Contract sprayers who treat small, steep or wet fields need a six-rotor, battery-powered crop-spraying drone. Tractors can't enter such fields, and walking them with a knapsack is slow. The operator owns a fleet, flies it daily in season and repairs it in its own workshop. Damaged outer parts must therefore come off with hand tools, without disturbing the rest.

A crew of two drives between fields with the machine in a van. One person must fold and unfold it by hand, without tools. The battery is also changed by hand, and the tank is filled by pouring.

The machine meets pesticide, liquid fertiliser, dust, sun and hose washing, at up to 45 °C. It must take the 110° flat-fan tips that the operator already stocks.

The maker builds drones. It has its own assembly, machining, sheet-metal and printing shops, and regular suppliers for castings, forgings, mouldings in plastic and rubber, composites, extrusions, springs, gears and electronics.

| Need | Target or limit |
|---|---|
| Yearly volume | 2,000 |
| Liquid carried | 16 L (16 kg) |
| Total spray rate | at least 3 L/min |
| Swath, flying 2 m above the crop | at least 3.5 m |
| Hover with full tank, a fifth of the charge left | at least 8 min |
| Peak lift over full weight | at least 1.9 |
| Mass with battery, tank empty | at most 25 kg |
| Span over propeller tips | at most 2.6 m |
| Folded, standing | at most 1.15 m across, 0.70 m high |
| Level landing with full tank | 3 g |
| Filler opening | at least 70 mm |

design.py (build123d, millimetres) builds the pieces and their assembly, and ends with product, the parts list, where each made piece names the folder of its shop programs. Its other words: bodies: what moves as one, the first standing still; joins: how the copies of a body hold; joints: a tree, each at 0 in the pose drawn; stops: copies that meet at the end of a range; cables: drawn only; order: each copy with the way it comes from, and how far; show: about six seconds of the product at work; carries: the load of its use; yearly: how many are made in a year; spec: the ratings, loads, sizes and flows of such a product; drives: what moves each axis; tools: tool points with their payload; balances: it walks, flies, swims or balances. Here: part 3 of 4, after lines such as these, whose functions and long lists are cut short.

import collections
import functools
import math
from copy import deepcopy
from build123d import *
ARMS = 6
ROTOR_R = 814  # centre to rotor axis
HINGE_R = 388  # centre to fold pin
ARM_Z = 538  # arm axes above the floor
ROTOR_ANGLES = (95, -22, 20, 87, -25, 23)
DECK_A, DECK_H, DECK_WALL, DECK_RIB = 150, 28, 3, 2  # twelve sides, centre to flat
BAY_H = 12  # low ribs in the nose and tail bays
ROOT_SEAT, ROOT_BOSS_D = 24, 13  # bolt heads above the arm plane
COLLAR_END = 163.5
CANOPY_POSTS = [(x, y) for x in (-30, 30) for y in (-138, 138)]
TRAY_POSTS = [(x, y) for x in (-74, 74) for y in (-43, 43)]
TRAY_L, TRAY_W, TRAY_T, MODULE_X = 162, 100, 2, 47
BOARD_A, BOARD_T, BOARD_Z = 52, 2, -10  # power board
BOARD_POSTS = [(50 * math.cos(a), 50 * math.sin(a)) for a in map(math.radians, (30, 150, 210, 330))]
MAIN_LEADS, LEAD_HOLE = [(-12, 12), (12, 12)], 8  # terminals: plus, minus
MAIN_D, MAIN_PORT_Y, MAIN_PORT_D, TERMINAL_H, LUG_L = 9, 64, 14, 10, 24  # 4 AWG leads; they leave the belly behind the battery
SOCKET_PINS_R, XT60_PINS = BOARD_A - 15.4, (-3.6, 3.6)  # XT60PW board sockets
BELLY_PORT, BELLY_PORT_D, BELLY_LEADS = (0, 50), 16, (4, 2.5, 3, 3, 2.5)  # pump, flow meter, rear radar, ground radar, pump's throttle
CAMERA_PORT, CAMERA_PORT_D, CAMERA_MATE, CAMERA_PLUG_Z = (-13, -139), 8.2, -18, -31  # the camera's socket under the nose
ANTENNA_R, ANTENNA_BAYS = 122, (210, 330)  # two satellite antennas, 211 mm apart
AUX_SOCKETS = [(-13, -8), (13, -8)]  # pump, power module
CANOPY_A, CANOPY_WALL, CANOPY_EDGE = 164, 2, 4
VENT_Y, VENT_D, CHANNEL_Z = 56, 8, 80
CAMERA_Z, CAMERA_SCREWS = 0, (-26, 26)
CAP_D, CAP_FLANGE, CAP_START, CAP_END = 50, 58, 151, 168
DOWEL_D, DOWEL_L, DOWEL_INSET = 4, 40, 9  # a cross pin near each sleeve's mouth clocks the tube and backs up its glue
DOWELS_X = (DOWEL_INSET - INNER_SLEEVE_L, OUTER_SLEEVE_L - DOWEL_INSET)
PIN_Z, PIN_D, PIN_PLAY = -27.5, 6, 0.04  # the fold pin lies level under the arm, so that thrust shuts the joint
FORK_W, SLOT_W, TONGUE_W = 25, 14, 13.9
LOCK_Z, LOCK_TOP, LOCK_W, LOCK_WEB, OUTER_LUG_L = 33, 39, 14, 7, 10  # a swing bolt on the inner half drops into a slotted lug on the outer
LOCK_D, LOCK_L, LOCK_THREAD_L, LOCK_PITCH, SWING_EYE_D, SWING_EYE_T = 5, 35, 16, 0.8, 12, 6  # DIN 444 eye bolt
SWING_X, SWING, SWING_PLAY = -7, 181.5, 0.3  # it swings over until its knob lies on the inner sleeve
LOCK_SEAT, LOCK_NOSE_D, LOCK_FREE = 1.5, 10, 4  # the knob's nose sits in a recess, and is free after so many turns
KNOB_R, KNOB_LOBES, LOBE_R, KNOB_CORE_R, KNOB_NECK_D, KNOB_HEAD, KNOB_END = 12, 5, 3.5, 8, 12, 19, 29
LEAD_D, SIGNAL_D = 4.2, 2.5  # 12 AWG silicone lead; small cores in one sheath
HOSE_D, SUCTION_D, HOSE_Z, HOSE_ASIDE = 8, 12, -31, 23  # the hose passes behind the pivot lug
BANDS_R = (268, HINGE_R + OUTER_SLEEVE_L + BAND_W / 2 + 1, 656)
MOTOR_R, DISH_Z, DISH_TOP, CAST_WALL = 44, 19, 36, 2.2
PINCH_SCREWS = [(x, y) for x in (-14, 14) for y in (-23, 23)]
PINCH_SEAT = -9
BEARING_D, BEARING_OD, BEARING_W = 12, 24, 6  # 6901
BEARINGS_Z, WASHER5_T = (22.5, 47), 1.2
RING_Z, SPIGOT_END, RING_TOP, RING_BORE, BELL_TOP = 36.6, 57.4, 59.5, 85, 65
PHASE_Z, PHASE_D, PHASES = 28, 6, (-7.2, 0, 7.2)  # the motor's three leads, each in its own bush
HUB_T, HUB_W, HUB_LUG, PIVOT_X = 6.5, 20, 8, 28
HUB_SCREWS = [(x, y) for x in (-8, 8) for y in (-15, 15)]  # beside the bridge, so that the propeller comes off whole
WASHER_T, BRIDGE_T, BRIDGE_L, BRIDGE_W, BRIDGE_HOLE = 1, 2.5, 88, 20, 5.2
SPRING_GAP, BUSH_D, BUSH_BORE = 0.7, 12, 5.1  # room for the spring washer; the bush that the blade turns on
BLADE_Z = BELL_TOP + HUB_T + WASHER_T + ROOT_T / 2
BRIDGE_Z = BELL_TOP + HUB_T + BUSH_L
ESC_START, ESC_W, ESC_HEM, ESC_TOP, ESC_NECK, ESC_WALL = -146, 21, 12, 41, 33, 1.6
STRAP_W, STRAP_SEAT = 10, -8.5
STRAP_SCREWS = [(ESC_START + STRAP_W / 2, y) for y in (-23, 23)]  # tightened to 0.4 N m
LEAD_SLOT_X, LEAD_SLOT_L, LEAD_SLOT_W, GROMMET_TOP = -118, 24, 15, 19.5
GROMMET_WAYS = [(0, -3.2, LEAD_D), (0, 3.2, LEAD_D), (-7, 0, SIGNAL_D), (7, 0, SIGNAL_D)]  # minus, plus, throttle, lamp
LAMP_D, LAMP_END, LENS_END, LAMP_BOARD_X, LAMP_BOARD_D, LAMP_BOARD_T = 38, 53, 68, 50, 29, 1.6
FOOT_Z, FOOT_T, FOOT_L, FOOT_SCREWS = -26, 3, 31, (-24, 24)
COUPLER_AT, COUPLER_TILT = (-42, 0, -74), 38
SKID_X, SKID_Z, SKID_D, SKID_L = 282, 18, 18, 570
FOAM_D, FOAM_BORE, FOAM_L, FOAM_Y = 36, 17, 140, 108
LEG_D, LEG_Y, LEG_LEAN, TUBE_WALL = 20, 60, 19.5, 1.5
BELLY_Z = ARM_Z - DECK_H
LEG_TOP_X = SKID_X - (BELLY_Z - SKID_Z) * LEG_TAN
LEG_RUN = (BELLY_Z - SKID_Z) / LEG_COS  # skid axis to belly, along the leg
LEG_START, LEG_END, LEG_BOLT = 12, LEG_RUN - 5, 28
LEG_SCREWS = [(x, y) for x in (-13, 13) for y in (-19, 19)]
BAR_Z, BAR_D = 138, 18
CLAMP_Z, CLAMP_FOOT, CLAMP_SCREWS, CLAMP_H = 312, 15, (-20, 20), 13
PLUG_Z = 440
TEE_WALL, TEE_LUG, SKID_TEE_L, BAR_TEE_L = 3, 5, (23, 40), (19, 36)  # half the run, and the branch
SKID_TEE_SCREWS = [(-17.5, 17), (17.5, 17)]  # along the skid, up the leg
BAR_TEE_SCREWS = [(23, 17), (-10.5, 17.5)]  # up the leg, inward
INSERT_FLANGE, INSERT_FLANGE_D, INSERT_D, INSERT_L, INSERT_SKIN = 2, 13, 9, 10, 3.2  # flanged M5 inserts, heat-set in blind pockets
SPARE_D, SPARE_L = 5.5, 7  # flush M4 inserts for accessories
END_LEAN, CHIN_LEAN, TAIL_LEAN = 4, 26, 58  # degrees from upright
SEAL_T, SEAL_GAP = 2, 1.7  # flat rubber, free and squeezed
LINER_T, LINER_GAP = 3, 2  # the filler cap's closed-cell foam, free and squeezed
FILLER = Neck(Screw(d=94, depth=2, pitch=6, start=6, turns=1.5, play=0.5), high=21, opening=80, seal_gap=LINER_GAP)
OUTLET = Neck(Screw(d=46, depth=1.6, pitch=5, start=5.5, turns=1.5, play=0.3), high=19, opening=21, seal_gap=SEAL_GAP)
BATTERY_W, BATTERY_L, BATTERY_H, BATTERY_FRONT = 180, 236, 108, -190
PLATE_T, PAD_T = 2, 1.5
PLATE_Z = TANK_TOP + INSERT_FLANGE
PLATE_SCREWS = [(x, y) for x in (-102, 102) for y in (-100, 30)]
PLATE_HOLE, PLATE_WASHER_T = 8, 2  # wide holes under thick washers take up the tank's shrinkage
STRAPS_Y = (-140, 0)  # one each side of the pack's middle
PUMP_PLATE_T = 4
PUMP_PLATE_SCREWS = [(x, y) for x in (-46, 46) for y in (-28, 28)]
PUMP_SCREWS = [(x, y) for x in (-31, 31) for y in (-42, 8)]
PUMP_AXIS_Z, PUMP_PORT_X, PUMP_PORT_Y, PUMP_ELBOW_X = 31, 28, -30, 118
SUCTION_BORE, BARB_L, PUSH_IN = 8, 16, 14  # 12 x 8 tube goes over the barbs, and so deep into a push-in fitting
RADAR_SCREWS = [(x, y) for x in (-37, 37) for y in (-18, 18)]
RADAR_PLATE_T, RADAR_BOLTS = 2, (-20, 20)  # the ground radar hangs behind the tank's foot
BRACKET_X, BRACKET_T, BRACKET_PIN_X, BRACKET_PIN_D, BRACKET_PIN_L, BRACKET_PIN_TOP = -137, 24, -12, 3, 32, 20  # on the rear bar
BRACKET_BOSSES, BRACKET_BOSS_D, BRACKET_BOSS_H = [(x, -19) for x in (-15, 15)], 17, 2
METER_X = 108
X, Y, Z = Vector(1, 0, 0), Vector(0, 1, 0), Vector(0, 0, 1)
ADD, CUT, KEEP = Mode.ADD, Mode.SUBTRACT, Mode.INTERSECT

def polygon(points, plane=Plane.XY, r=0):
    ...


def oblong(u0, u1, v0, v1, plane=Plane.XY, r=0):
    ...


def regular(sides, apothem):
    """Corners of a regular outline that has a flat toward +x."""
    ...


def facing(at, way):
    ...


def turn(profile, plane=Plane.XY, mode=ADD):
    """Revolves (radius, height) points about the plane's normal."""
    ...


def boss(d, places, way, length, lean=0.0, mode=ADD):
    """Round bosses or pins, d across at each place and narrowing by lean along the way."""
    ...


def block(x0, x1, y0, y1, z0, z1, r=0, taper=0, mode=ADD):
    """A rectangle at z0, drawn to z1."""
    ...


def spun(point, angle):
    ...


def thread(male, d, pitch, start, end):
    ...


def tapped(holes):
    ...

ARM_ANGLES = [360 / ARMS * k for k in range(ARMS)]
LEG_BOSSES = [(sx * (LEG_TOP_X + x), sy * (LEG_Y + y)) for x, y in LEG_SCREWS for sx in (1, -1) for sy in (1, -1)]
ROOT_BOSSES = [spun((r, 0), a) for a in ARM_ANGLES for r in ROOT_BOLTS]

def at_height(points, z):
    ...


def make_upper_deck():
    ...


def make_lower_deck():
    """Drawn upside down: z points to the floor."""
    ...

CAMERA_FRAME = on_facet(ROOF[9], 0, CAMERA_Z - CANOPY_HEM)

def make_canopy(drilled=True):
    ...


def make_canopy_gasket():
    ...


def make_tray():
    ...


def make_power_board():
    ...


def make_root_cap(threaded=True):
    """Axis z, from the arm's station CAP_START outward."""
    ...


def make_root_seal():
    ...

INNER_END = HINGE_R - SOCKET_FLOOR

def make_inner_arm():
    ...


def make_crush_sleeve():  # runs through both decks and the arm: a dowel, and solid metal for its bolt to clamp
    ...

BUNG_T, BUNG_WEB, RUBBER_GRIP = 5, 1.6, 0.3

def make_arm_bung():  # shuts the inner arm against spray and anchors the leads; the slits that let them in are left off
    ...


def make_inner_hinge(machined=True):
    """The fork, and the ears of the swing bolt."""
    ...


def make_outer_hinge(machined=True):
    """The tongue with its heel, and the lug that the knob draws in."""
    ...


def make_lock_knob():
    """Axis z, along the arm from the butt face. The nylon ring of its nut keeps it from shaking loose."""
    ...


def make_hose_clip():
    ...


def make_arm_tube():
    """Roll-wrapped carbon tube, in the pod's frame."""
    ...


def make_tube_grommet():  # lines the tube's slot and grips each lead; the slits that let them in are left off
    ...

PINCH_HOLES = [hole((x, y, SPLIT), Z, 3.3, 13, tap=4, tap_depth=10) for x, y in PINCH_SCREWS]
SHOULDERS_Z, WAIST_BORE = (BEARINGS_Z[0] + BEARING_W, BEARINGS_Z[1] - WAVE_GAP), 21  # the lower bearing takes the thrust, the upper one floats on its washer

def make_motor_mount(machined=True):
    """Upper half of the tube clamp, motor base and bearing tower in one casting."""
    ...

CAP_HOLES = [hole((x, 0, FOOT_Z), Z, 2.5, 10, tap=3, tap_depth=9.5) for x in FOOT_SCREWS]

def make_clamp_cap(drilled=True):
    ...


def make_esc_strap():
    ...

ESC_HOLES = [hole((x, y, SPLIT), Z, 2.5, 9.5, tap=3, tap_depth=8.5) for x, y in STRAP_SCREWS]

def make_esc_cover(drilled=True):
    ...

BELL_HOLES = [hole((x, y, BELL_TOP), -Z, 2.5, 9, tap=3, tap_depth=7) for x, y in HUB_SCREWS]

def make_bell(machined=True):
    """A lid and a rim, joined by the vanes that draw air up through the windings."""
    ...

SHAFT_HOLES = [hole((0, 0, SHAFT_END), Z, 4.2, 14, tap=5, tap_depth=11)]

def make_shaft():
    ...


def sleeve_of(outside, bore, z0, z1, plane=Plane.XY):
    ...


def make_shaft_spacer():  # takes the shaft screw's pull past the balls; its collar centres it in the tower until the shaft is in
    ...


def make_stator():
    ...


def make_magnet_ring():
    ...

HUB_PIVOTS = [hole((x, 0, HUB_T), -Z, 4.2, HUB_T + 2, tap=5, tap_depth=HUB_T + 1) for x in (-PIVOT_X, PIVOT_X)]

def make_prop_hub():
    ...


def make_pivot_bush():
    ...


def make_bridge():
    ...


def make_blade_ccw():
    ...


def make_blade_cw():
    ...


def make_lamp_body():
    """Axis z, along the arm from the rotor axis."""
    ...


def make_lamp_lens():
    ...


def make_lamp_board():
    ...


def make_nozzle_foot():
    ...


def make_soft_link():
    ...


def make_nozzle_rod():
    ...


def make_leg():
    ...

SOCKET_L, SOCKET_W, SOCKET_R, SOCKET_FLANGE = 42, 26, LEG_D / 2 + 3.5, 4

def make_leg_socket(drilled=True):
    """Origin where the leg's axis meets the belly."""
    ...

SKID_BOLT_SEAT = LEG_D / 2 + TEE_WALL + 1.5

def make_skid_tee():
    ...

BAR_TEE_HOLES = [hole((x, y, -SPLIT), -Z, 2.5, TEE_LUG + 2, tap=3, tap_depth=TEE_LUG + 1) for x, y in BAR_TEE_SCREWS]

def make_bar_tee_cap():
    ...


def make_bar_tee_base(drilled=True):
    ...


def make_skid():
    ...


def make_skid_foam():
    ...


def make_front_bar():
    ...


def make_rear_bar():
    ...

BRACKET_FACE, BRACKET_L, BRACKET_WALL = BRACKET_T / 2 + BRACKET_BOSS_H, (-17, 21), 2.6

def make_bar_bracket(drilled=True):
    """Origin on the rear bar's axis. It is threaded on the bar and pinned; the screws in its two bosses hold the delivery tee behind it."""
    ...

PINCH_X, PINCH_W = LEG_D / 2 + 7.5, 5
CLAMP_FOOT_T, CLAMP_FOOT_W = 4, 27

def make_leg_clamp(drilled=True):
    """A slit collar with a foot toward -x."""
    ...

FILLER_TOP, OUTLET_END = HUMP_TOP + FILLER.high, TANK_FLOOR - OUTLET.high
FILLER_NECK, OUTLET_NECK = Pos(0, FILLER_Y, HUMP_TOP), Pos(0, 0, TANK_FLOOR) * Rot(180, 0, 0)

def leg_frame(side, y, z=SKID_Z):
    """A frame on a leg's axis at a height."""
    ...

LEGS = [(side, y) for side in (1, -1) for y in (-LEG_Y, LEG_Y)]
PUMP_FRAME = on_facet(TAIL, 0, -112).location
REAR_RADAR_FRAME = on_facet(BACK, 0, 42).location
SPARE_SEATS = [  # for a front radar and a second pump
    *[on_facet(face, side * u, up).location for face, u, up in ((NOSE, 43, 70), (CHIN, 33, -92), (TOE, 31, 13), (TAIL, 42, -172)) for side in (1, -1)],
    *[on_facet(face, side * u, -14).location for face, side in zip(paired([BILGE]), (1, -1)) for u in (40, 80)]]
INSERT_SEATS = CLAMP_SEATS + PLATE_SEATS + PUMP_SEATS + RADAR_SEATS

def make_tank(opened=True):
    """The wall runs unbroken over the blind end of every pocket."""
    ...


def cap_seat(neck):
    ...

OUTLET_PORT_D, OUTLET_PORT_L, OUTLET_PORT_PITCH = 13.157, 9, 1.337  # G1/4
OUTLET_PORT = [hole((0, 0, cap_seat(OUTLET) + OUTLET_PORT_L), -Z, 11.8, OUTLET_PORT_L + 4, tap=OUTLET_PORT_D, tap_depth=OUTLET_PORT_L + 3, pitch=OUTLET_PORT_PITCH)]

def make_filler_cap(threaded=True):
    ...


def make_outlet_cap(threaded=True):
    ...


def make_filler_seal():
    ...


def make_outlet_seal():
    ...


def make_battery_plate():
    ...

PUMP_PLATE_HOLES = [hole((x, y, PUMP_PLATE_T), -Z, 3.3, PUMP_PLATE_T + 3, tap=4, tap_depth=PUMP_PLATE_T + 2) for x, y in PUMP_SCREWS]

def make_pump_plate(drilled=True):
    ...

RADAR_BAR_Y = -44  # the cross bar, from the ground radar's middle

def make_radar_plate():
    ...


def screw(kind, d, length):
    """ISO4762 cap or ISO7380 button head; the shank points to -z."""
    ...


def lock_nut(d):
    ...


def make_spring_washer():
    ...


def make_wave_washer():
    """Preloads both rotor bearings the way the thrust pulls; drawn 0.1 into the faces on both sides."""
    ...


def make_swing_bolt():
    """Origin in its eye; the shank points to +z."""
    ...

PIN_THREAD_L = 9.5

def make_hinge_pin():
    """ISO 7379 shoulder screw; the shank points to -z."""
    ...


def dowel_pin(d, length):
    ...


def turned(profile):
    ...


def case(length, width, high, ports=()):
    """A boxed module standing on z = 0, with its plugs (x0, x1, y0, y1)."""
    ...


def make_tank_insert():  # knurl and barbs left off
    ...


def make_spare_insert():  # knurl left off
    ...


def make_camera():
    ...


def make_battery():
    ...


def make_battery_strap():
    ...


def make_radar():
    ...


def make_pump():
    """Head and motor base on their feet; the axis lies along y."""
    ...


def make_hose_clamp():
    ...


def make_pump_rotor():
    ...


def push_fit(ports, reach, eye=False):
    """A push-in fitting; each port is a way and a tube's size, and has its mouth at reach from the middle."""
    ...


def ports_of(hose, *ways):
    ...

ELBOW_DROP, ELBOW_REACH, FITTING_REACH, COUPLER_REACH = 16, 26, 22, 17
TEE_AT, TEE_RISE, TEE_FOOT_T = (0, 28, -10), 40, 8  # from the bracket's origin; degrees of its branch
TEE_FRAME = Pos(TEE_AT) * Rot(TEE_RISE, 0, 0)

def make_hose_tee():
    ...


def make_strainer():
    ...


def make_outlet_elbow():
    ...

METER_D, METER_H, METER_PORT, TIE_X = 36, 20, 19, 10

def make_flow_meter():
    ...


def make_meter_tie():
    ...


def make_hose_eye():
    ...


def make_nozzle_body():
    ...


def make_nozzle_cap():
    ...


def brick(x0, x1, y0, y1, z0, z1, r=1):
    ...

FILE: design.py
def mated(x0, x1, half_width, high, pins, socket):
    """One half of a connector that lies along x and mates at x1 (the socket) or x0 (the plug)."""
    with BuildPart() as half:
        block(x0, x1, -half_width, half_width, 0, high, r=1)
        boss(3.5 if socket else 3.54, [(x1 if socket else x0, y, high / 2) for y in pins], -X, 8 if socket else 7, mode=CUT if socket else ADD)
    return half.part


ESC_X, ESC_T, PHASE_PLUG_L, LAMP_PLUG_H = (-134, -76), 11, 10, 5
ESC_Z, LAMP_LEAD_X = ESC_TOP - ESC_WALL - ESC_T, LEAD_SLOT_X + GROMMET_WAYS[-1][0]


def make_controller():  # sockets for the phases in its end and for the lamp underneath
    with BuildPart() as controller:
        add(mated(*ESC_X, 15, ESC_T, PHASES, True))
        block(LAMP_LEAD_X - 1.5, LAMP_LEAD_X + 1.5, -3, 3, 0, 3, mode=CUT)
    return controller.part


def make_lamp_plug():
    with BuildPart() as plug:
        block(-2.5, 2.5, -4, 4, -LAMP_PLUG_H, 0, r=0.5)
        block(-1.52, 1.52, -3.02, 3.02, 0, 2.8)
    return plug.part


MAIN_T, MAIN_H, MAIN_FACE, MAIN_NOSE, MAIN_GRIP, MAIN_POLES = 20, 38, 46, 18, 26, (9, -9)
MAIN_X = -CLAMP_FOOT - MAIN_T / 2


def main_section(y, inset=0):
    return oblong(-CLAMP_FOOT - MAIN_T + inset, -CLAMP_FOOT - inset, inset - MAIN_H / 2, MAIN_H / 2 - inset, Plane.XZ.offset(-y), 5 - inset)


def make_battery_plug():
    """The live half: its two contacts lie deep in an insulated nose."""
    with BuildPart() as plug:
        extrude(main_section(MAIN_FACE), -MAIN_GRIP)
        extrude(main_section(MAIN_FACE, 2.1), MAIN_NOSE - 0.5)
        boss(7, [(MAIN_X, MAIN_FACE, z) for z in MAIN_POLES], -Y, MAIN_NOSE, mode=CUT)
    return plug.part


def make_main_socket():
    """The aircraft's half: its two pins stand inside a shroud."""
    with BuildPart() as socket:
        extrude(main_section(MAIN_FACE), MAIN_FACE + CLAMP_FOOT_W)
        extrude(main_section(MAIN_FACE, 2), MAIN_NOSE, mode=CUT)
        boss(7.04, [(MAIN_X, MAIN_FACE - MAIN_NOSE, z) for z in MAIN_POLES], Y, MAIN_NOSE - 3)
        boss(5, [(-CLAMP_FOOT, y, 0) for y in CLAMP_SCREWS], -X, 10, mode=CUT)
    return socket.part


PALM_T, BARREL_D = 2, MAIN_D + 1


def make_main_terminal():
    with BuildPart() as terminal:
        block(-6.5, 6.5, -6.5, 6.5, 0, TERMINAL_H, r=1)
        boss(LEAD_HOLE - 0.1, [(0, 0, 0)], -Z, BOARD_T + 1)
        boss(5, [(0, 0, TERMINAL_H)], -Z, TERMINAL_H - 1, mode=CUT)
    return terminal.part


def make_main_lug():
    with BuildPart() as lug:
        block(-6, 6, -6, 11, 0, PALM_T, r=2)
        boss(BARREL_D, [(0, LUG_L, BARREL_D / 2 + 0.2)], -Y, LUG_L - 9)
        boss(5.3, [(0, 0, 0)], Z, PALM_T, mode=CUT)
    return lug.part


def make_camera_socket():
    r = CAMERA_PORT_D / 2 - 0.05
    return turned([(0, DECK_WALL + 3), (r, DECK_WALL + 3), (r, -DECK_WALL), (6, -DECK_WALL), (6, -DECK_WALL - 2), (5, -DECK_WALL - 2), (5, CAMERA_MATE),
                   (3, CAMERA_MATE), (3, CAMERA_MATE + 7), (0, CAMERA_MATE + 7)])


def make_camera_plug():
    with BuildPart() as plug:
        boss(6.04, [(0, 0, CAMERA_MATE)], Z, 6)
        boss(10, [(0, 0, CAMERA_MATE)], -Z, CAMERA_MATE - CAMERA_PLUG_Z + 4)
        boss(5, [(0, 0, CAMERA_PLUG_Z)], -Y, 7)
    return plug.part


COAX_X, COAX_Y, COAX_Z = -35, (-11, 4), 17


def make_antenna_box():
    with BuildPart() as box:
        add(case(42, 48, 22, [(-12, 12, 21, 25)]))
        for y in COAX_Y:  # SMA sockets, with the leads' nuts on them
            boss(6.3, [(COAX_X, y, COAX_Z)], X, 13)
            extrude(polygon(regular(6, 4), facing((COAX_X, y, COAX_Z), X)), 6)
    return box.part


def make_receiver():
    with BuildPart() as receiver:
        add(case(52, 40, 14, [(-12, 12, -31, -26)]))
        boss(7, [(-19, y, 8) for y in (-16, 16)], -X, 42, 0.02)  # aerials
    return receiver.part


def make_vent():
    """Snaps into a 2 mm wall on four legs."""
    r = VENT_D / 2 - 0.05
    with BuildPart() as vent:
        turn([(r - 0.9, -6), (r - 0.2, -6), (r + 0.45, -CANOPY_WALL - 0.5), (r + 0.45, -CANOPY_WALL - 0.1),
              (r, -CANOPY_WALL - 0.1), (r, 0), (7, 0), (7, 2), (5, 3.5), (0, 3.5), (0, 1), (r - 0.9, 1)])
        block(-0.8, 0.8, -6, 6, -6, 0, mode=CUT)
        block(-6, 6, -0.8, 0.8, -6, 0, mode=CUT)
    return vent.part


def grommet(hole_d, bore):
    r = hole_d / 2
    return turned([(bore / 2, -1.5), (r + 1.5, -1.5), (r + 1.5, 0), (r, 0), (r, DECK_WALL), (r + 1, DECK_WALL), (r, DECK_WALL + 1.5), (bore / 2, DECK_WALL + 1.5)])


BELLY_WAYS = [spun((0, -4.2), 360 / len(BELLY_LEADS) * k) for k in range(len(BELLY_LEADS))]


def make_belly_grommet():  # blind, and pierced tight for each lead
    with BuildPart() as pierced:
        add(grommet(BELLY_PORT_D, 0))
        for at, d in zip(at_height(BELLY_WAYS, -2), BELLY_LEADS):
            boss(d - RUBBER_GRIP, [at], Z, DECK_WALL + 4, mode=CUT)
    return pierced.part


# ================================================================ where things stand
Z_TO_X, FLIP = Plane.YZ.location, Rot(180, 0, 0)
BODY = Pos(0, 0, ARM_Z)
ARM = [BODY * Rot(0, 0, a) for a in ARM_ANGLES]
HINGE = [arm * Pos(HINGE_R, 0, 0) for arm in ARM]
AFT_SIDE = [1 if spun((1, 0), a)[0] > 0 else -1 for a in ARM_ANGLES]  # of each arm: the pin's head and the hose lie there

PIN = [hinge * Pos(0, 0, PIN_Z) * Rot(-90 * side, 0, 0) for hinge, side in zip(HINGE, AFT_SIDE)]
LOCK = [hinge * Pos(0, 0, LOCK_Z) * Z_TO_X for hinge in HINGE]
LEADS_LOW = Rot(-90, 0, 0)
POD = [arm * Pos(ROTOR_R, 0, 0) for arm in ARM]
ROTOR = [pod * Rot(0, 0, stands - a) for pod, stands, a in zip(POD, ROTOR_ANGLES, ARM_ANGLES)]
PIVOTS = [[rotor * Rot(0, 0, a) * Pos(PIVOT_X, 0, 0) for a in (0, 180)] for rotor in ROTOR]
HANDS = [1, -1] * (ARMS // 2)  # neighbours turn opposite ways
LEG = [leg_frame(side, y) for side, y in LEGS]
LEG_TOP = [Rot(0, 0, 90 - 90 * side) * Pos(LEG_TOP_X, side * y, BELLY_Z) for side, y in LEGS]
CLAMP = [*[leg_frame(side, y, CLAMP_Z) for side, y in LEGS], leg_frame(1, -LEG_Y, PLUG_Z) * Rot(0, 0, 180)]
SKID_TEE = [leg * Plane((0, 0, 0), x_dir=Y, z_dir=X).location for leg in LEG]
BAR_TEE = [leg_frame(side, y, BAR_Z) * Plane((0, 0, 0), x_dir=Z, z_dir=-Y).location for side, y in LEGS]
SKID = [leg_frame(side, 0) * Rot(0, 0, a) * Rot(-90, 0, 0) for side in (1, -1) for a in (0, 180)]
PUMP = PUMP_FRAME * Pos(0, 0, INSERT_FLANGE + PUMP_PLATE_T)
RADAR_PLATE = Pos(0, LEG_Y - RADAR_BAR_Y, BAR_Z - BAR_D / 2 - RADAR_PLATE_T)
RADAR = [RADAR_PLATE * Rot(0, 180, 0), REAR_RADAR_FRAME * Pos(0, 0, INSERT_FLANGE)]
CAMERA = BODY * CAMERA_FRAME.location
OUTLET_CAP = OUTLET_NECK * Pos(0, 0, cap_seat(OUTLET))
ELBOW = Pos(0, 0, OUTLET_END - SEAL_GAP - OUTLET_PORT_L - ELBOW_DROP)
FILLER_CAP = FILLER_NECK * Pos(0, 0, cap_seat(FILLER))
METER = Pos(METER_X, LEG_Y, BAR_Z - BAR_D / 2 - METER_H / 2) * Rot(0, 180, 0)
METER_ELBOW = METER * Pos(0, -METER_PORT - ELBOW_DROP, 0) * Rot(-90, 0, 0)
BRACKET = Pos(BRACKET_X, LEG_Y, BAR_Z)
HOSE_TEE = BRACKET * TEE_FRAME
SUCTION_ELBOW, DELIVERY_ELBOW = (PUMP * Pos(side * PUMP_ELBOW_X, PUMP_PORT_Y, PUMP_AXIS_Z) * Rot(90 - TAIL_LEAN - dip, 0, 0) for side, dip in ((-1, 75), (1, TEE_RISE)))
PUMP_PORTS = [PUMP * Pos(side * PUMP_PORT_X, PUMP_PORT_Y, PUMP_AXIS_Z) * Rot(0, side * 90, 0) for side in (-1, 1)]
HOSE_CROSS = [Rot(0, 0, a) * Pos(136, 0, BELLY_Z - 21) for a in (0, 180)]
COUPLER = [pod * Pos(COUPLER_AT) * Rot(0, -COUPLER_TILT, 0) for pod in POD]
TRAY_TOP, BOARD_TOP, BAY_Y = DECK_H + TRAY_T, BOARD_Z + BOARD_T, 112
PLUG_TAIL, ROOT_WASHER_T = BOARD_A + 10, 1
ANTENNA = [BODY * Rot(0, 0, a) * Pos(ANTENNA_R, 0, DECK_H) for a in ANTENNA_BAYS]
TERMINAL = [BODY * Pos(x, y, BOARD_TOP) for x, y in MAIN_LEADS]

if __name__ == "__main__":
    inner_arm, root_cap, root_seal, inner_hinge, outer_hinge = make_inner_arm(), make_root_cap(), make_root_seal(), make_inner_hinge(), make_outer_hinge()
    knob, swing_bolt, hinge_pin, tube, band = make_lock_knob(), make_swing_bolt(), make_hinge_pin(), make_arm_tube(), make_hose_clip()
    mount, clamp_cap, esc_cover, esc_strap, bell, shaft = make_motor_mount(), make_clamp_cap(), make_esc_cover(), make_esc_strap(), make_bell(), make_shaft()
    shaft_spacer, pivot_bush, crush_sleeve, threaded_elbow = make_shaft_spacer(), make_pivot_bush(), make_crush_sleeve(), make_outlet_elbow()
    bung, tube_grommet, hose_eye, terminal, lug = make_arm_bung(), make_tube_grommet(), make_hose_eye(), make_main_terminal(), make_main_lug()
    stator, magnet_ring, hub, bridge, blade_ccw, blade_cw = make_stator(), make_magnet_ring(), make_prop_hub(), make_bridge(), make_blade_ccw(), make_blade_cw()
    lamp_body, lens, lamp_board, foot, link, rod = make_lamp_body(), make_lamp_lens(), make_lamp_board(), make_nozzle_foot(), make_soft_link(), make_nozzle_rod()
    nozzle, nozzle_cap = make_nozzle_body(), make_nozzle_cap()
    coupler, cross = push_fit(ports_of(HOSE_D, Z, -Z), COUPLER_REACH), push_fit(ports_of(HOSE_D, X, Y, -Y, -Z), FITTING_REACH)
    pump_hose, hose_clamp = sleeve_of(SUCTION_D, SUCTION_BORE, 0, PUMP_ELBOW_X - ELBOW_REACH + PUSH_IN - PUMP_PORT_X), make_hose_clamp()
    leg, leg_socket, leg_clamp, skid, foam, skid_tee = make_leg(), make_leg_socket(), make_leg_clamp(), make_skid(), make_skid_foam(), make_skid_tee()
    tee_cap, tee_base, radar, strap, meter_tie = make_bar_tee_cap(), make_bar_tee_base(), make_radar(), make_battery_strap(), make_meter_tie()
    esc, phase_plug, lamp_plug = make_controller(), mated(ESC_X[1], ESC_X[1] + PHASE_PLUG_L, 11, 8, PHASES, False), make_lamp_plug()
    socket, plug = mated(BOARD_A - 17, BOARD_A, 7.8, 8.2, XT60_PINS, True), mated(BOARD_A, PLUG_TAIL, 7.8, 8.2, XT60_PINS, False)
    aux_plug, camera_lamp, lead_grommet = brick(-5.2, 5.2, -2.6, 2.6, 0, 20), turned([(0, 0), (7.45, 0), (7.45, 2), (4, 3.2), (0, 3.5)]), grommet(MAIN_PORT_D, MAIN_D)
    outer_ring, inner_ring = sleeve_of(BEARING_OD, 16.3, 0, BEARING_W), sleeve_of(15.8, BEARING_D, 0, BEARING_W)
    m3_insert, m4_insert, blade_washer, washer5 = sleeve_of(4, 3, -6, 0), sleeve_of(5, 4, -8, 0), sleeve_of(HUB_W, BUSH_D + 0.2, 0, WASHER_T), sleeve_of(15, 5.3, 0, WASHER5_T)
    spring_washer, wave_washer, root_washer = make_spring_washer(), make_wave_washer(), sleeve_of(12, 4.3, 0, ROOT_WASHER_T)
    swing_pin, antenna = dowel_pin(LOCK_D, LOCK_W), turned([(0, 0), (20, 0), (20, 8), (16, 13), (0, 14)])
    dowel, spare_insert, plate_washer = dowel_pin(DOWEL_D, DOWEL_L), make_spare_insert(), sleeve_of(15, 5.3, 0, PLATE_WASHER_T)
    tank_insert, vent, pad = make_tank_insert(), make_vent(), brick(-7.5, 7.5, BATTERY_FRONT + 10, BATTERY_FRONT + BATTERY_L - 10, 0, PAD_T)
    skid_plug = turned([(0, -10), (SKID_D / 2 - TUBE_WALL + 0.02, -10), (SKID_D / 2 - TUBE_WALL + 0.02, 0),
                        (SKID_D / 2, 0), (SKID_D / 2, 2), (SKID_D / 2 - 2, 4), (0, 4)])
    phase_bush = sleeve_of(PHASE_D + RUBBER_GRIP, LEAD_D, 0, 4, Plane.YZ)
    nut3, nut4, nut5 = lock_nut(3), lock_nut(4), lock_nut(5)
    cap_3x8, cap_3x12, cap_3x16, cap_4x12, cap_4x16 = screw("cap", 3, 8), screw("cap", 3, 12), screw("cap", 3, 16), screw("cap", 4, 12), screw("cap", 4, 16)
    cap_4x30, cap_4x35, cap_4x60 = screw("cap", 4, 30), screw("cap", 4, 35), screw("cap", 4, 60)
    cap_3x10, cap_5x20, button_5x12 = screw("cap", 3, 10), screw("cap", 5, 20), screw("button", 5, 12)
    button_4x8, cap_3x35, button_5x10 = screw("button", 4, 8), screw("cap", 3, 35), screw("button", 5, 10)
    assembly = Compound(children=[
        BODY * Rot(0, 180, 0) * make_lower_deck(),  # Lower deck-1
        BODY * make_upper_deck(),  # Upper deck-1
        BODY * make_canopy(),  # Canopy-1
        BODY * Pos(0, 0, DECK_H - 0.7) * make_canopy_gasket(),  # Canopy gasket-1
        BODY * Pos(0, 0, DECK_H) * make_tray(),  # Tray-1
        BODY * Pos(0, 0, BOARD_Z) * make_power_board(),  # Power board-1
        *[arm * Pos(0, 0, BOARD_TOP) * socket for arm in ARM],  # Motor socket
        *[arm * Pos(0, 0, BOARD_TOP) * plug for arm in ARM],  # Motor plug
        *[BODY * Pos(x, y, BOARD_TOP) * aux_plug for x, y in AUX_SOCKETS],  # Auxiliary plug
        *[place * terminal for place in TERMINAL],  # Main terminal
        *[place * Pos(0, 0, TERMINAL_H) * lug for place in TERMINAL],  # Main lug
        *[place * Pos(0, 0, TERMINAL_H + PALM_T) * button_5x10 for place in TERMINAL],  # Terminal screw
        *[Pos(x, MAIN_PORT_Y, BELLY_Z) * lead_grommet for x, _ in MAIN_LEADS],  # Lead grommet
        Pos(*BELLY_PORT, BELLY_Z) * make_belly_grommet(),  # Belly grommet-1
        BODY * Pos(0, 0, TRAY_TOP) * case(72, 48, 22, [(-20, 20, 36, 41), (-20, 20, -41, -36)]),  # Flight controller-1
        BODY * Pos(MODULE_X, 0, TRAY_TOP) * case(54, 40, 14, [(-12, 12, -32, -27)]),  # Power module-1
        BODY * Pos(-MODULE_X, 0, TRAY_TOP) * make_receiver(),  # Receiver-1
        BODY * Pos(0, -BAY_Y, BAY_H) * make_antenna_box(),  # Antenna box-1
        BODY * Pos(0, BAY_Y, BAY_H) * case(42, 48, 22, [(-20, 20, -25, -21)]),  # Bus hub-1
        *[place * antenna for place in ANTENNA],  # Satellite antenna
        BODY * Pos(*CAMERA_PORT) * make_camera_socket(),  # Camera socket-1
        BODY * Pos(*CAMERA_PORT) * make_camera_plug(),  # Camera plug-1
        CAMERA * make_camera(),  # Camera-1
        *[CAMERA * Pos(x, -2, 20) * camera_lamp for x in (-29, 29)],  # Camera lamp
        BODY * Pos(0, VENT_Y, CHANNEL_Z) * vent,  # Vent-1
        *[BODY * Pos(x, y, -DECK_H) * FLIP * m4_insert for x, y in LEG_BOSSES],  # Deck insert
        *[BODY * Pos(x, y, DECK_H) * m4_insert for x, y in CANOPY_POSTS],  # Canopy insert
        *[BODY * Pos(at) * m3_insert for at in at_height(BOARD_POSTS, BOARD_Z) + at_height(TRAY_POSTS, DECK_H)],  # Post insert
        *[BODY * Pos(at) * cap_3x8 for at in at_height(BOARD_POSTS, BOARD_TOP) + at_height(TRAY_POSTS, TRAY_TOP)],  # Post screw
        *[CAMERA * Pos(x, 0, -CANOPY_WALL) * FLIP * cap_3x8 for x in CAMERA_SCREWS],  # Camera screw
        *[BODY * Pos(x, y, DECK_H + CANOPY_WALL) * button_4x8 for x, y in CANOPY_POSTS],  # Canopy screw
        *[BODY * Pos(x, y, ROOT_SEAT + ROOT_WASHER_T) * cap_4x60 for x, y in ROOT_BOSSES],  # Root bolt
        *[BODY * Pos(x, y, z) * root_washer for x, y in ROOT_BOSSES for z in (ROOT_SEAT, -DECK_H - ROOT_WASHER_T)],  # Root washer
        *[BODY * Pos(x, y, -DECK_H - ROOT_WASHER_T) * FLIP * nut4 for x, y in ROOT_BOSSES],  # Root nut
        *[arm * inner_arm for arm in ARM],  # Inner arm
        *[BODY * Pos(x, y, -DECK_H) * crush_sleeve for x, y in ROOT_BOSSES],  # Crush sleeve
        *[arm * Pos(INNER_END, 0, 0) * LEADS_LOW * Z_TO_X * bung for arm in ARM],  # Arm bung
        *[arm * Pos(COLLAR_END - 0.15, 0, 0) * Z_TO_X * root_seal for arm in ARM],  # Root seal
        *[arm * Pos(CAP_START, 0, 0) * Z_TO_X * root_cap for arm in ARM],  # Root cap
        *[hinge * inner_hinge for hinge in HINGE],  # Inner hinge
        *[hinge * outer_hinge for hinge in HINGE],  # Outer hinge
        *[hinge * Pos(x, DOWEL_L / 2, 0) * Rot(90, 0, 0) * dowel for hinge in HINGE for x in DOWELS_X],  # Tube dowel
        *[pin * Pos(0, 0, FORK_W / 2) * hinge_pin for pin in PIN],  # Hinge pin
        *[pin * FLIP * Pos(0, 0, FORK_W / 2) * nut5 for pin in PIN],  # Pin nut
        *[lock * knob for lock in LOCK],  # Lock knob
        *[lock * Pos(0, 0, KNOB_HEAD) * nut5 for lock in LOCK],  # Knob nut
        *[lock * Pos(0, 0, SWING_X) * swing_bolt for lock in LOCK],  # Swing bolt
        *[hinge * Pos(SWING_X, LOCK_W / 2, LOCK_Z) * Rot(90, 0, 0) * swing_pin for hinge in HINGE],  # Swing pin
        *[pod * tube for pod in POD],  # Arm tube
        *[pod * tube_grommet for pod in POD],  # Tube grommet
        *[arm * Pos(r, 0, 0) * band for arm in ARM for r in BANDS_R],  # Hose clip
        *[pod * mount for pod in POD],  # Motor mount
        *[pod * clamp_cap for pod in POD],  # Clamp cap
        *[pod * Pos(x, y, PINCH_SEAT) * FLIP * cap_4x16 for pod in POD for x, y in PINCH_SCREWS],  # Pinch screw
        *[pod * esc_cover for pod in POD],  # Controller cover
        *[pod * Pos(0, 0, ESC_Z) * esc for pod in POD],  # Motor controller
        *[pod * Pos(0, 0, ESC_Z + ESC_T / 2 - 4) * phase_plug for pod in POD],  # Phase plug
        *[pod * Pos(LAMP_LEAD_X, 0, ESC_Z) * lamp_plug for pod in POD],  # Lamp plug
        *[pod * esc_strap for pod in POD],  # Cover strap
        *[pod * Pos(x, y, STRAP_SEAT) * FLIP * cap_3x16 for pod in POD for x, y in STRAP_SCREWS],  # Strap screw
        *[pod * Pos(0.4 - math.sqrt(MOTOR_R ** 2 - y ** 2), y, PHASE_Z) * phase_bush for pod in POD for y in PHASES],  # Lead bush
        *[pod * stator for pod in POD],  # Stator
        *[pod * Pos(0, 0, z) * outer_ring for pod in POD for z in BEARINGS_Z],  # Bearing outer ring
        *[pod * Pos(0, 0, z) * inner_ring for pod in POD for z in BEARINGS_Z],  # Bearing inner ring
        *[pod * Pos(0, 0, SHOULDERS_Z[1]) * wave_washer for pod in POD],  # Wave washer
        *[rotor * Pos(0, 0, BEARINGS_Z[0] + BEARING_W) * shaft_spacer for rotor in ROTOR],  # Shaft spacer
        *[rotor * shaft for rotor in ROTOR],  # Shaft
        *[rotor * Pos(0, 0, BEARINGS_Z[0]) * FLIP * washer5 for rotor in ROTOR],  # Shaft washer
        *[rotor * Pos(0, 0, BEARINGS_Z[0] - WASHER5_T) * FLIP * button_5x10 for rotor in ROTOR],  # Shaft screw
        *[rotor * bell for rotor in ROTOR],  # Bell
        *[rotor * magnet_ring for rotor in ROTOR],  # Magnet ring
        *[rotor * Pos(0, 0, BELL_TOP) * hub for rotor in ROTOR],  # Propeller hub
        *[rotor * Pos(x, y, BELL_TOP + HUB_T) * cap_3x12 for rotor in ROTOR for x, y in HUB_SCREWS],  # Hub screw
        *[pivot * Pos(0, 0, BELL_TOP + HUB_T) * pivot_bush for pair in PIVOTS for pivot in pair],  # Pivot bush
        *[pivot * Pos(0, 0, BELL_TOP + HUB_T) * blade_washer for pair in PIVOTS for pivot in pair],  # Blade washer
        *[pivot * Pos(0, 0, BRIDGE_Z - SPRING_GAP) * spring_washer for pair in PIVOTS for pivot in pair],  # Spring washer
        *[pivot * Pos(0, 0, BLADE_Z) * blade_ccw for pair in PIVOTS[::2] for pivot in pair],  # Blade CCW
        *[pivot * Pos(0, 0, BLADE_Z) * blade_cw for pair in PIVOTS[1::2] for pivot in pair],  # Blade CW
        *[rotor * Pos(0, 0, BRIDGE_Z) * bridge for rotor in ROTOR],  # Bridge
        *[pivot * Pos(0, 0, BRIDGE_Z + BRIDGE_T) * cap_5x20 for pair in PIVOTS for pivot in pair],  # Blade bolt
        *[pod * Z_TO_X * lamp_body for pod in POD],  # Lamp body
        *[pod * Z_TO_X * Pos(0, 0, LAMP_BOARD_X) * lamp_board for pod in POD],  # Lamp board
        *[pod * Z_TO_X * lens for pod in POD],  # Lamp lens
        *[pod * foot for pod in POD],  # Nozzle foot
        *[pod * Pos(x, 0, FOOT_Z - FOOT_T) * FLIP * cap_3x8 for pod in POD for x in FOOT_SCREWS],  # Foot screw
        *[pod * link for pod in POD],  # Soft link
        *[pod * rod for pod in POD],  # Nozzle rod
        *[pod * hose_eye for pod in POD],  # Hose eye
        *[pod * nozzle for pod in POD],  # Nozzle body
        *[pod * Rot(0, 0, 90 - a) * nozzle_cap for pod, a in zip(POD, ARM_ANGLES)],  # Nozzle cap
        *[place * coupler for place in COUPLER],  # Hose coupler
        *[frame * Pos(0, 0, LEG_RUN) * leg_socket for frame in LEG],  # Leg socket
        *[top * Pos(x, y, -SOCKET_FLANGE) * FLIP * cap_4x12 for top in LEG_TOP for x, y in LEG_SCREWS],  # Socket screw
        *[frame * leg for frame in LEG],  # Leg
        *[frame * Pos(0, -SOCKET_R, LEG_RUN - LEG_BOLT) * Rot(90, 0, 0) * cap_4x35 for frame in LEG],  # Leg bolt
        *[frame * Pos(0, SOCKET_R, LEG_RUN - LEG_BOLT) * Rot(-90, 0, 0) * nut4 for frame in LEG],  # Leg nut
        *[frame * leg_clamp for frame in CLAMP],  # Leg clamp
        *[frame * Pos(PINCH_X, -PINCH_W, 0) * Rot(90, 0, 0) * cap_4x16 for frame in CLAMP],  # Clamp screw
        *[frame * Pos(PINCH_X, PINCH_W, 0) * Rot(-90, 0, 0) * nut4 for frame in CLAMP],  # Clamp nut
        *[frame * Pos(CLAMP_FOOT_T - CLAMP_FOOT, y, 0) * Rot(0, 90, 0) * button_5x12 for frame in CLAMP for y in CLAMP_SCREWS],  # Tank screw
        *[frame * tee_cap for frame in BAR_TEE],  # Bar tee cap
        *[frame * tee_base for frame in BAR_TEE],  # Bar tee base
        *[frame * Pos(x, y, TEE_LUG) * cap_3x10 for frame in BAR_TEE for x, y in BAR_TEE_SCREWS],  # Bar tee screw
        Pos(0, -LEG_Y, BAR_Z) * make_front_bar(),  # Front bar-1
        Pos(0, LEG_Y, BAR_Z) * make_rear_bar(),  # Rear bar-1
        BRACKET * make_bar_bracket(),  # Bar bracket-1
        BRACKET * Pos(BRACKET_PIN_X, 0, BRACKET_PIN_TOP - BRACKET_PIN_L) * dowel_pin(BRACKET_PIN_D, BRACKET_PIN_L),  # Bracket pin-1
        *[BRACKET * Pos(x, -BRACKET_FACE, z) * Rot(90, 0, 0) * cap_4x35 for x, z in BRACKET_BOSSES],  # Bracket screw
        *[frame * Rot(0, a, 0) * skid_tee for frame in SKID_TEE for a in (0, 180)],  # Skid tee
        *[frame * Pos(x, y, TEE_LUG) * cap_3x16 for frame in SKID_TEE for x, y in SKID_TEE_SCREWS],  # Skid tee screw
        *[frame * Pos(x, y, -TEE_LUG) * FLIP * nut3 for frame in SKID_TEE for x, y in SKID_TEE_SCREWS],  # Skid tee nut
        *[frame * Pos(0, 0, SKID_BOLT_SEAT) * cap_3x35 for frame in SKID_TEE],  # Skid bolt
        *[frame * Pos(0, 0, -SKID_BOLT_SEAT) * FLIP * nut3 for frame in SKID_TEE],  # Skid nut
        *[frame * skid for frame in SKID[::2]],  # Skid
        *[frame * Pos(0, 0, FOAM_Y) * foam for frame in SKID],  # Skid foam
        *[frame * Pos(0, 0, SKID_L / 2) * skid_plug for frame in SKID],  # Skid plug
        Location() * make_tank(),  # Tank-1
        *[seat * tank_insert for seat in INSERT_SEATS],  # Tank insert
        *[seat * spare_insert for seat in SPARE_SEATS],  # Spare insert
        FILLER_CAP * Pos(0, 0, -LINER_T) * make_filler_seal(),  # Filler seal-1
        FILLER_NECK * make_filler_cap(),  # Filler cap-1
        FILLER_CAP * Pos(0, 0, CANOPY_WALL) * make_vent(),  # Breather-1
        Pos(0, 0, OUTLET_END) * make_strainer(),  # Filter-1
        OUTLET_CAP * Pos(0, 0, 0.15 - SEAL_T) * make_outlet_seal(),  # Outlet seal-1
        OUTLET_NECK * make_outlet_cap(),  # Outlet cap-1
        ELBOW * threaded_elbow,  # Outlet elbow-1
        METER_ELBOW * threaded_elbow,  # Meter elbow-1
        METER * make_flow_meter(),  # Flow meter-1
        *[METER * Pos(x, 0, 0) * meter_tie for x in (-TIE_X, TIE_X)],  # Meter tie
        SUCTION_ELBOW * push_fit(ports_of(SUCTION_D, X, -Y), ELBOW_REACH, eye=True),  # Suction elbow-1
        DELIVERY_ELBOW * push_fit([(-X, SUCTION_D), (-Y, HOSE_D)], ELBOW_REACH, eye=True),  # Delivery elbow-1
        BRACKET * make_hose_tee(),  # Hose tee-1
        *[place * cross for place in HOSE_CROSS],  # Hose cross
        PUMP * Pos(0, 0, -PUMP_PLATE_T) * make_pump_plate(),  # Pump plate-1
        PUMP * make_pump(),  # Pump-1
        PUMP * Pos(0, 0, PUMP_AXIS_Z) * Rot(-90, 0, 0) * make_pump_rotor(),  # Pump rotor-1
        *[port * pump_hose for port in PUMP_PORTS],  # Pump hose
        *[port * hose_clamp for port in PUMP_PORTS],  # Hose clamp
        *[PUMP * Pos(x, y, 4) * button_4x8 for x, y in PUMP_SCREWS],  # Pump screw
        *[PUMP * Pos(x, y, 0) * button_5x10 for x, y in PUMP_PLATE_SCREWS],  # Pump plate screw
        Pos(0, 0, PLATE_Z) * make_battery_plate(),  # Battery plate-1
        *[Pos(x, y, PLATE_Z + PLATE_T) * plate_washer for x, y in PLATE_SCREWS],  # Battery plate washer
        *[Pos(x, y, PLATE_Z + PLATE_T + PLATE_WASHER_T) * button_5x12 for x, y in PLATE_SCREWS],  # Battery plate screw
        *[Pos(x, 0, PLATE_Z + PLATE_T) * pad for x in (-80, 0, 80)],  # Battery pad
        Pos(0, 0, PLATE_Z + PLATE_T + PAD_T) * make_battery(),  # Battery-1
        *[Pos(0, y, PLATE_Z) * strap for y in STRAPS_Y],  # Battery strap
        CLAMP[-1] * make_main_socket(),  # Main socket-1
        CLAMP[-1] * make_battery_plug(),  # Battery plug-1
        RADAR_PLATE * make_radar_plate(),  # Radar plate-1
        *[place * radar for place in RADAR],  # Radar
        *[RADAR[0] * Pos(x, y, 5) * cap_4x12 for x, y in RADAR_SCREWS],  # Ground radar screw
        *[RADAR[1] * Pos(x, y, 5) * button_5x12 for x, y in RADAR_SCREWS],  # Rear radar screw
        *[RADAR_PLATE * Pos(x, RADAR_BAR_Y, 0) * FLIP * cap_4x30 for x in RADAR_BOLTS],  # Radar bolt
        *[RADAR_PLATE * Pos(at) * nut4 for at in [(-x, y, RADAR_PLATE_T) for x, y in RADAR_SCREWS] + [(x, RADAR_BAR_Y, RADAR_PLATE_T + BAR_D) for x in RADAR_BOLTS]],  # Radar nut
    ])


# ================================================================ the product
def point(frame, *at):
    return [round(v, 3) for v in (frame * Pos(*at)).position]


def way(frame, *along):
    return [round(v, 6) for v in ((frame * Pos(*along)).position - frame.position).normalized()]


def one(name, k=0):
    return f"{name}-{k + 1}"


def some(name, count, k=0):
    """The k-th run of count copies."""
    return [one(name, count * k + i) for i in range(count)]


def made(material, finish, **more):
    return {"material": material, "finish": finish, **more}


def bought(name, finish=None, material=None, grams=None, **more):
    return {"bought": name, **{key: value for key, value in dict(finish=finish, material=material, grams=grams).items() if value}, **more}


NYLON, BLACK, WHITE, NATURAL = "PA6-GF30", "#1c1d20 plastic", "#f4f4f2 plastic", "#efefea plastic"
ANODISED, COATED, STEEL = "black anodised", "#1f2023 paint", "stainless steel"
DRIVE = "frameless outrunner motor 8120, 100 rpm/V, 12S, 36 slots, 42 poles"
PUMP_UNIT = "diaphragm pump 5 L/min, 4 bar, with brushless motor 48 V 60 W, driver with throttle input, and barbs for 12 x 8 tube"
CAMERA_UNIT = "FPV camera 12 V with two 3 W lamps"
NOZZLE_UNIT = "anti-drip nozzle body with 8 mm push-in inlet, quick cap and 110-015 flat fan tip"

PIECES = {
    "Lower deck": made(NYLON, BLACK), "Upper deck": made(NYLON, BLACK), "Canopy": made("ASA", WHITE),
    "Canopy gasket": made("foam", "black rubber"), "Tray": made("aluminium 5052-H32", ANODISED), "Power board": made("FR4", "black"),
    "Inner arm": made("aluminium 6061-T6", ANODISED), "Root seal": made("rubber EPDM", "black rubber"),
    "Root cap": made(NYLON, BLACK), "Hose clip": made("TPU", BLACK), "Bar bracket": made(NYLON, BLACK),
    "Inner hinge": made("aluminium A380", COATED), "Outer hinge": made("aluminium A380", COATED), "Lock knob": made(NYLON, BLACK),
    "Motor mount": made("aluminium A380", COATED, threads=tapped(PINCH_HOLES)), "Clamp cap": made("aluminium A380", COATED, threads=tapped(CAP_HOLES)),
    "Controller cover": made("aluminium A380", COATED, threads=tapped(ESC_HOLES)), "Cover strap": made("aluminium A380", COATED),
    **{name: made("aluminium 6061-T6", "aluminium") for name in ("Shaft spacer", "Crush sleeve")},
    "Arm bung": made("rubber EPDM", "black rubber"), "Tube grommet": made("rubber EPDM", "black rubber"),
    "Pivot bush": made("aluminium 6061-T6", ANODISED), "Shaft": made("stainless steel 303", STEEL, threads=tapped(SHAFT_HOLES)),
    "Bell": made("aluminium A380", COATED, threads=tapped(BELL_HOLES)), "Propeller hub": made("aluminium 6061-T6", ANODISED, threads=tapped(HUB_PIVOTS)),
    "Bridge": made("aluminium 6061-T6", ANODISED),
    "Blade CCW": made("PPA-GF30", "#26272a plastic"), "Blade CW": made("PPA-GF30", "#26272a plastic"),
    "Lamp body": made("ASA", BLACK), "Lamp board": made("FR4", "white"), "Lamp lens": made("PC", "clear"),
    "Nozzle foot": made(NYLON, BLACK), "Soft link": made("silicone", "black rubber"), "Nozzle rod": made("aluminium 6061-T6", ANODISED),
    "Leg socket": made(NYLON, BLACK), "Leg": made("aluminium 6061-T6", ANODISED), "Leg clamp": made(NYLON, BLACK),
    "Bar tee cap": made("aluminium A380", "aluminium"), "Bar tee base": made("aluminium A380", "aluminium", threads=tapped(BAR_TEE_HOLES)),
    "Front bar": made("aluminium 6061-T6", ANODISED), "Rear bar": made("aluminium 6061-T6", ANODISED),
    "Skid tee": made(NYLON, BLACK), "Skid": made("aluminium 6061-T6", ANODISED), "Skid foam": made("foam", "#303130 rubber"),
    "Tank": made("HDPE", NATURAL), "Filler cap": made("PP", BLACK), "Filler seal": made("foam", "black rubber"),
    "Outlet cap": made("PP", BLACK, threads=[thread(False, OUTLET_PORT_D, OUTLET_PORT_PITCH, (0, 0, cap_seat(OUTLET)), OUTLET_PORT[0]["at"])]),
    "Outlet seal": made("rubber EPDM", "black rubber"),
    "Pump plate": made("aluminium 5052-H32", ANODISED, threads=tapped(PUMP_PLATE_HOLES)), "Battery plate": made("aluminium 5052-H32", ANODISED),
    "Radar plate": made("aluminium 5052-H32", ANODISED),
}
for name, piece in PIECES.items():
    piece["folder"] = name.lower().replace(" ", "_")
PIECES |= {
    "Arm tube": bought("roll-wrapped carbon fibre tube 35 x 32, cut, drilled and slotted", "#222326 plastic", "carbon fibre", 105),
    "Stator": bought(DRIVE, "copper", "electrical steel", 400), "Magnet ring": bought(DRIVE, "#17181c paint", "steel", 125),
    "Motor controller": bought("potted FOC motor controller 12S 80 A, with MR60 phase socket and 12 V lamp socket", BLACK, "aluminium", 75),
    "Bearing outer ring": bought("BEARING 6901"), "Bearing inner ring": bought("BEARING 6901"),
    "Wave washer": bought("wave spring washer 23.6 x 19 x 0.3, three waves, free height 1.2, 54 N/mm", STEEL, "stainless spring steel 301", 0.4, flexible=True),
    "Motor socket": bought("XT60PW-F board socket 60 A", "#e8b81c plastic", "PA6", 5), "Motor plug": bought("XT60 plug 60 A", "#e8b81c plastic", "PA6", 4),
    "Auxiliary plug": bought("XT30 socket with its plug, 15 A", "#e8b81c plastic", "PA6", 3),
    "Main socket": bought("QS12 anti-spark connector 250 A, 380 A peak, panel half with shrouded pins", BLACK, "PA6", 50,
                          threads=[thread(False, 5, 0.8, (-CLAMP_FOOT, y, 0), (-CLAMP_FOOT - 10, y, 0)) for y in CLAMP_SCREWS]),
    "Battery plug": bought("QS12 anti-spark connector 250 A, 380 A peak, cable half with sunk contacts", BLACK, "PA6", 38),
    "Main terminal": bought("solder-in board terminal M5, 250 A, 380 A peak", "brass", "brass", 13, threads=[thread(False, 5, 0.8, (0, 0, TERMINAL_H), (0, 0, 1))]),
    "Main lug": bought("tubular cable lug 25 mm2, M5", "copper", "copper", 7),
    "Phase plug": bought("MR60 keyed three-pole plug, 30 A, 60 A peak", "#e8b81c plastic", "PA6", 4), "Lamp plug": bought("sealed two-pole plug 2 A", WHITE, "PA6", 0.3),
    "Camera socket": bought("M8 snap-lock panel socket, six poles, IP67", BLACK, "PA6", 3), "Camera plug": bought("M8 snap-lock angled plug, six poles, IP67", BLACK, "PA6", 3),
    "Battery": bought("lithium polymer battery 12S 44.4 V 22 Ah 25 C in a hard case, with protection board set to 500 A and thermistor", "#1e1f22 plastic", "ABS", 6000),
    "Battery strap": bought("hook-and-loop battery strap 25 mm", "black fabric", "fabric", 20, flexible=True),
    "Flight controller": bought("agricultural flight controller 5 V with gyros, accelerometers and barometer", ANODISED, "aluminium", 87),
    "Power module": bought("power module 12S to 5 V 3 A and 12 V 3 A, fused", ANODISED, "aluminium", 41),
    "Receiver": bought("2.4 GHz radio and video receiver 12 V with two aerials", "#33363d plastic", "ABS", 30), "Bus hub": bought("CAN bus hub 12 V", ANODISED, "aluminium", 45),
    "Antenna box": bought("two-antenna RTK position and heading receiver 12 V", ANODISED, "aluminium", 70),
    "Satellite antenna": bought("satellite antenna with compass 5 V", BLACK, "ABS", 35),
    "Camera": bought(CAMERA_UNIT, "#141416 plastic", "ABS", 70, threads=[thread(False, 3, 0.5, (x, 0, 0), (x, 0, 9)) for x in CAMERA_SCREWS]),
    "Camera lamp": bought(CAMERA_UNIT, "#efe2b0 plastic", "PC", 1), "Radar": bought("24 GHz radar 12 V 2 W, CAN bus", BLACK, "ABS", 95),
    "Pump": bought(PUMP_UNIT, BLACK, "PA6", 290), "Pump rotor": bought(PUMP_UNIT, "#17181c paint", "steel", 100),
    "Flow meter": bought("turbine flow meter 5 V, 0.3 to 6 L/min, G1/4 inlet, barb for 12 x 8 tube", BLACK, "acetal", 35,
                         threads=[thread(False, OUTLET_PORT_D, OUTLET_PORT_PITCH, (0, -METER_PORT, 0), (0, OUTLET_PORT_L + 1 - METER_PORT, 0))]),
    "Filter": bought("tank outlet strainer 21 mm, 50 mesh", STEEL, "stainless steel 304", 10),
    **{name: bought("push-in elbow G1/4 x 12", BLACK, "acetal", 22, threads=[thread(True, OUTLET_PORT_D, OUTLET_PORT_PITCH, (0, 0, ELBOW_DROP), (0, 0, ELBOW_DROP + 8))])
       for name in ("Outlet elbow", "Meter elbow")},
    "Suction elbow": bought("push-in elbow 12 mm", BLACK, "acetal", 14), "Delivery elbow": bought("push-in reducing elbow 12 to 8 mm", BLACK, "acetal", 12),
    "Pump hose": bought("polyurethane tube 12 x 8, 8 bar", "#e9e9e4 plastic", "TPU", 4.5), "Hose clamp": bought("ear clamp 12 mm", STEEL, "stainless steel 304", 1.3),
    "Hose eye": bought("double-loop cable tie 3 x 100", BLACK, "PA6", 0.4, flexible=True),
    "Hose tee": bought("push-in tee 8 mm on a foot with two M4 threads", BLACK, "acetal", 16,
                       threads=[thread(False, 4, 0.7, (x, BRACKET_FACE, z), (x, BRACKET_FACE + TEE_FOOT_T, z)) for x, z in BRACKET_BOSSES]),
    "Hose cross": bought("push-in four-way fitting 8 mm", BLACK, "acetal", 14),
    "Meter tie": bought("cable tie 3.6 x 150", BLACK, "PA6", 1, flexible=True),
    "Hose coupler": bought("push-in coupler 8 mm", "#232448 plastic", "acetal", 6),
    "Nozzle body": bought(NOZZLE_UNIT, BLACK, "PA6", 24), "Nozzle cap": bought(NOZZLE_UNIT, "#0fa06a plastic", "acetal", 6),
    "Breather": bought("snap-in umbrella breather valve 8 mm, 10 L/min", "#8d8d88 plastic", "PP", 1),
    "Battery pad": bought("self-adhesive rubber strip 15 x 1.5", "black rubber", "rubber", 6),
    "Blade washer": bought("nylon shim washer 20 x 12.2 x 1", NATURAL, "PA6", 0.3), "Root washer": bought("large washer DIN 9021 M4", STEEL, "stainless steel 304", 0.8),
    "Spring washer": bought("curved spring washer 20 x 12.4 x 0.3, free height 1.8, 24 N/mm", STEEL, "stainless spring steel 301", 0.5, flexible=True),
    "Hinge pin": bought("shoulder screw ISO 7379 6 x 25, M5", "blackened steel", "alloy steel 42CrMo4", 9,
                        threads=[thread(True, 5, 0.8, (0, 0, -FORK_W), (0, 0, -FORK_W - PIN_THREAD_L))]),
    "Swing bolt": bought("eye bolt DIN 444 B M5x35", "blackened steel", "steel", 8,
                         threads=[thread(True, LOCK_D, LOCK_PITCH, (0, 0, LOCK_L), (0, 0, LOCK_L - LOCK_THREAD_L))]),
    "Vent": bought("snap-in membrane vent 8 mm", "#8d8d88 plastic", "PA6", 1), "Skid plug": bought("tube end plug 18 mm", BLACK, "LDPE", 2),
    "Lead bush": bought("cable bush 6 x 4.2", "black rubber", "silicone", 0.1),
    "Lead grommet": bought("grommet 14 x 9", "black rubber", "rubber", 1), "Belly grommet": bought("five-way sealing grommet 16 mm", "black rubber", "rubber", 2),
    "Tank insert": bought("flanged blind heat-set insert M5, knurled and barbed", STEEL, "stainless steel 304", 4,
                          threads=[thread(False, 5, 0.8, (0, 0, INSERT_FLANGE), (0, 0, 1.5 - INSERT_L))]),
    "Spare insert": bought("blind heat-set insert M4, knurled, flush", "brass", "brass", 0.8, threads=[thread(False, 4, 0.7, (0, 0, 0), (0, 0, 1 - SPARE_L))]),
    "Shaft washer": bought("large washer DIN 9021 M5", STEEL, "stainless steel 304", 1.5),
    "Battery plate washer": bought("thick washer DIN 7349 M5", STEEL, "stainless steel 304", 2.4),
}
for standard, names in {
        "INSERT M4x8": ["Deck insert", "Canopy insert"], "INSERT M3x6": ["Post insert"],
        "ISO2338 5x14": ["Swing pin"], "ISO2338 4x40": ["Tube dowel"], "ISO2338 3x32": ["Bracket pin"],
        "ISO4762 M3x10": ["Bar tee screw"], "ISO4762 M4x60": ["Root bolt"],
        "ISO4762 M3x8": ["Post screw", "Camera screw", "Foot screw"], "ISO4762 M3x12": ["Hub screw"], "ISO4762 M3x16": ["Strap screw", "Skid tee screw"],
        "ISO4762 M4x12": ["Socket screw", "Ground radar screw"], "ISO4762 M4x16": ["Pinch screw", "Clamp screw"],
        "ISO4762 M4x30": ["Radar bolt"], "ISO4762 M4x35": ["Leg bolt", "Bracket screw"],
        "ISO7380 M5x12": ["Tank screw", "Rear radar screw", "Battery plate screw"], "ISO4762 M5x20": ["Blade bolt"],
        "ISO7380 M4x8": ["Pump screw", "Canopy screw"], "ISO4762 M3x35": ["Skid bolt"],
        "ISO7380 M5x10": ["Shaft screw", "Pump plate screw", "Terminal screw"],
        "ISO10511 M3": ["Skid tee nut", "Skid nut"], "ISO10511 M4": ["Root nut", "Leg nut", "Clamp nut", "Radar nut"],
        "ISO7040 M5": ["Pin nut", "Knob nut"]}.items():
    PIECES |= {name: bought(standard, STEEL if standard.startswith("ISO") else None) for name in names}


def blades_of(k):
    return some("Blade CCW" if HANDS[k] > 0 else "Blade CW", 2, k // 2)


def stowed(k):
    """The hub across the arm, and both blades laid inward along it."""
    across = HANDS[k] * (ARM_ANGLES[k] + 90 - ROTOR_ANGLES[k]) % 360
    return {f"rotor {k + 1}": across, f"blade {k + 1}a": 90, f"blade {k + 1}b": -90}


LOCK_TURN, KNOB_OFF = 360 * LOCK_FREE, 360 * math.ceil((SWING_X + LOCK_L - KNOB_HEAD) / LOCK_PITCH)
BODIES = {"frame": ["Lower deck-1"], "pump rotor": ["Pump rotor-1"], "filler cap": ["Filler cap-1", "Filler seal-1", "Breather-1"],
          "outlet cap": ["Outlet cap-1", "Outlet elbow-1"]}
JOINTS, STOPS, DRIVES = [], [], []
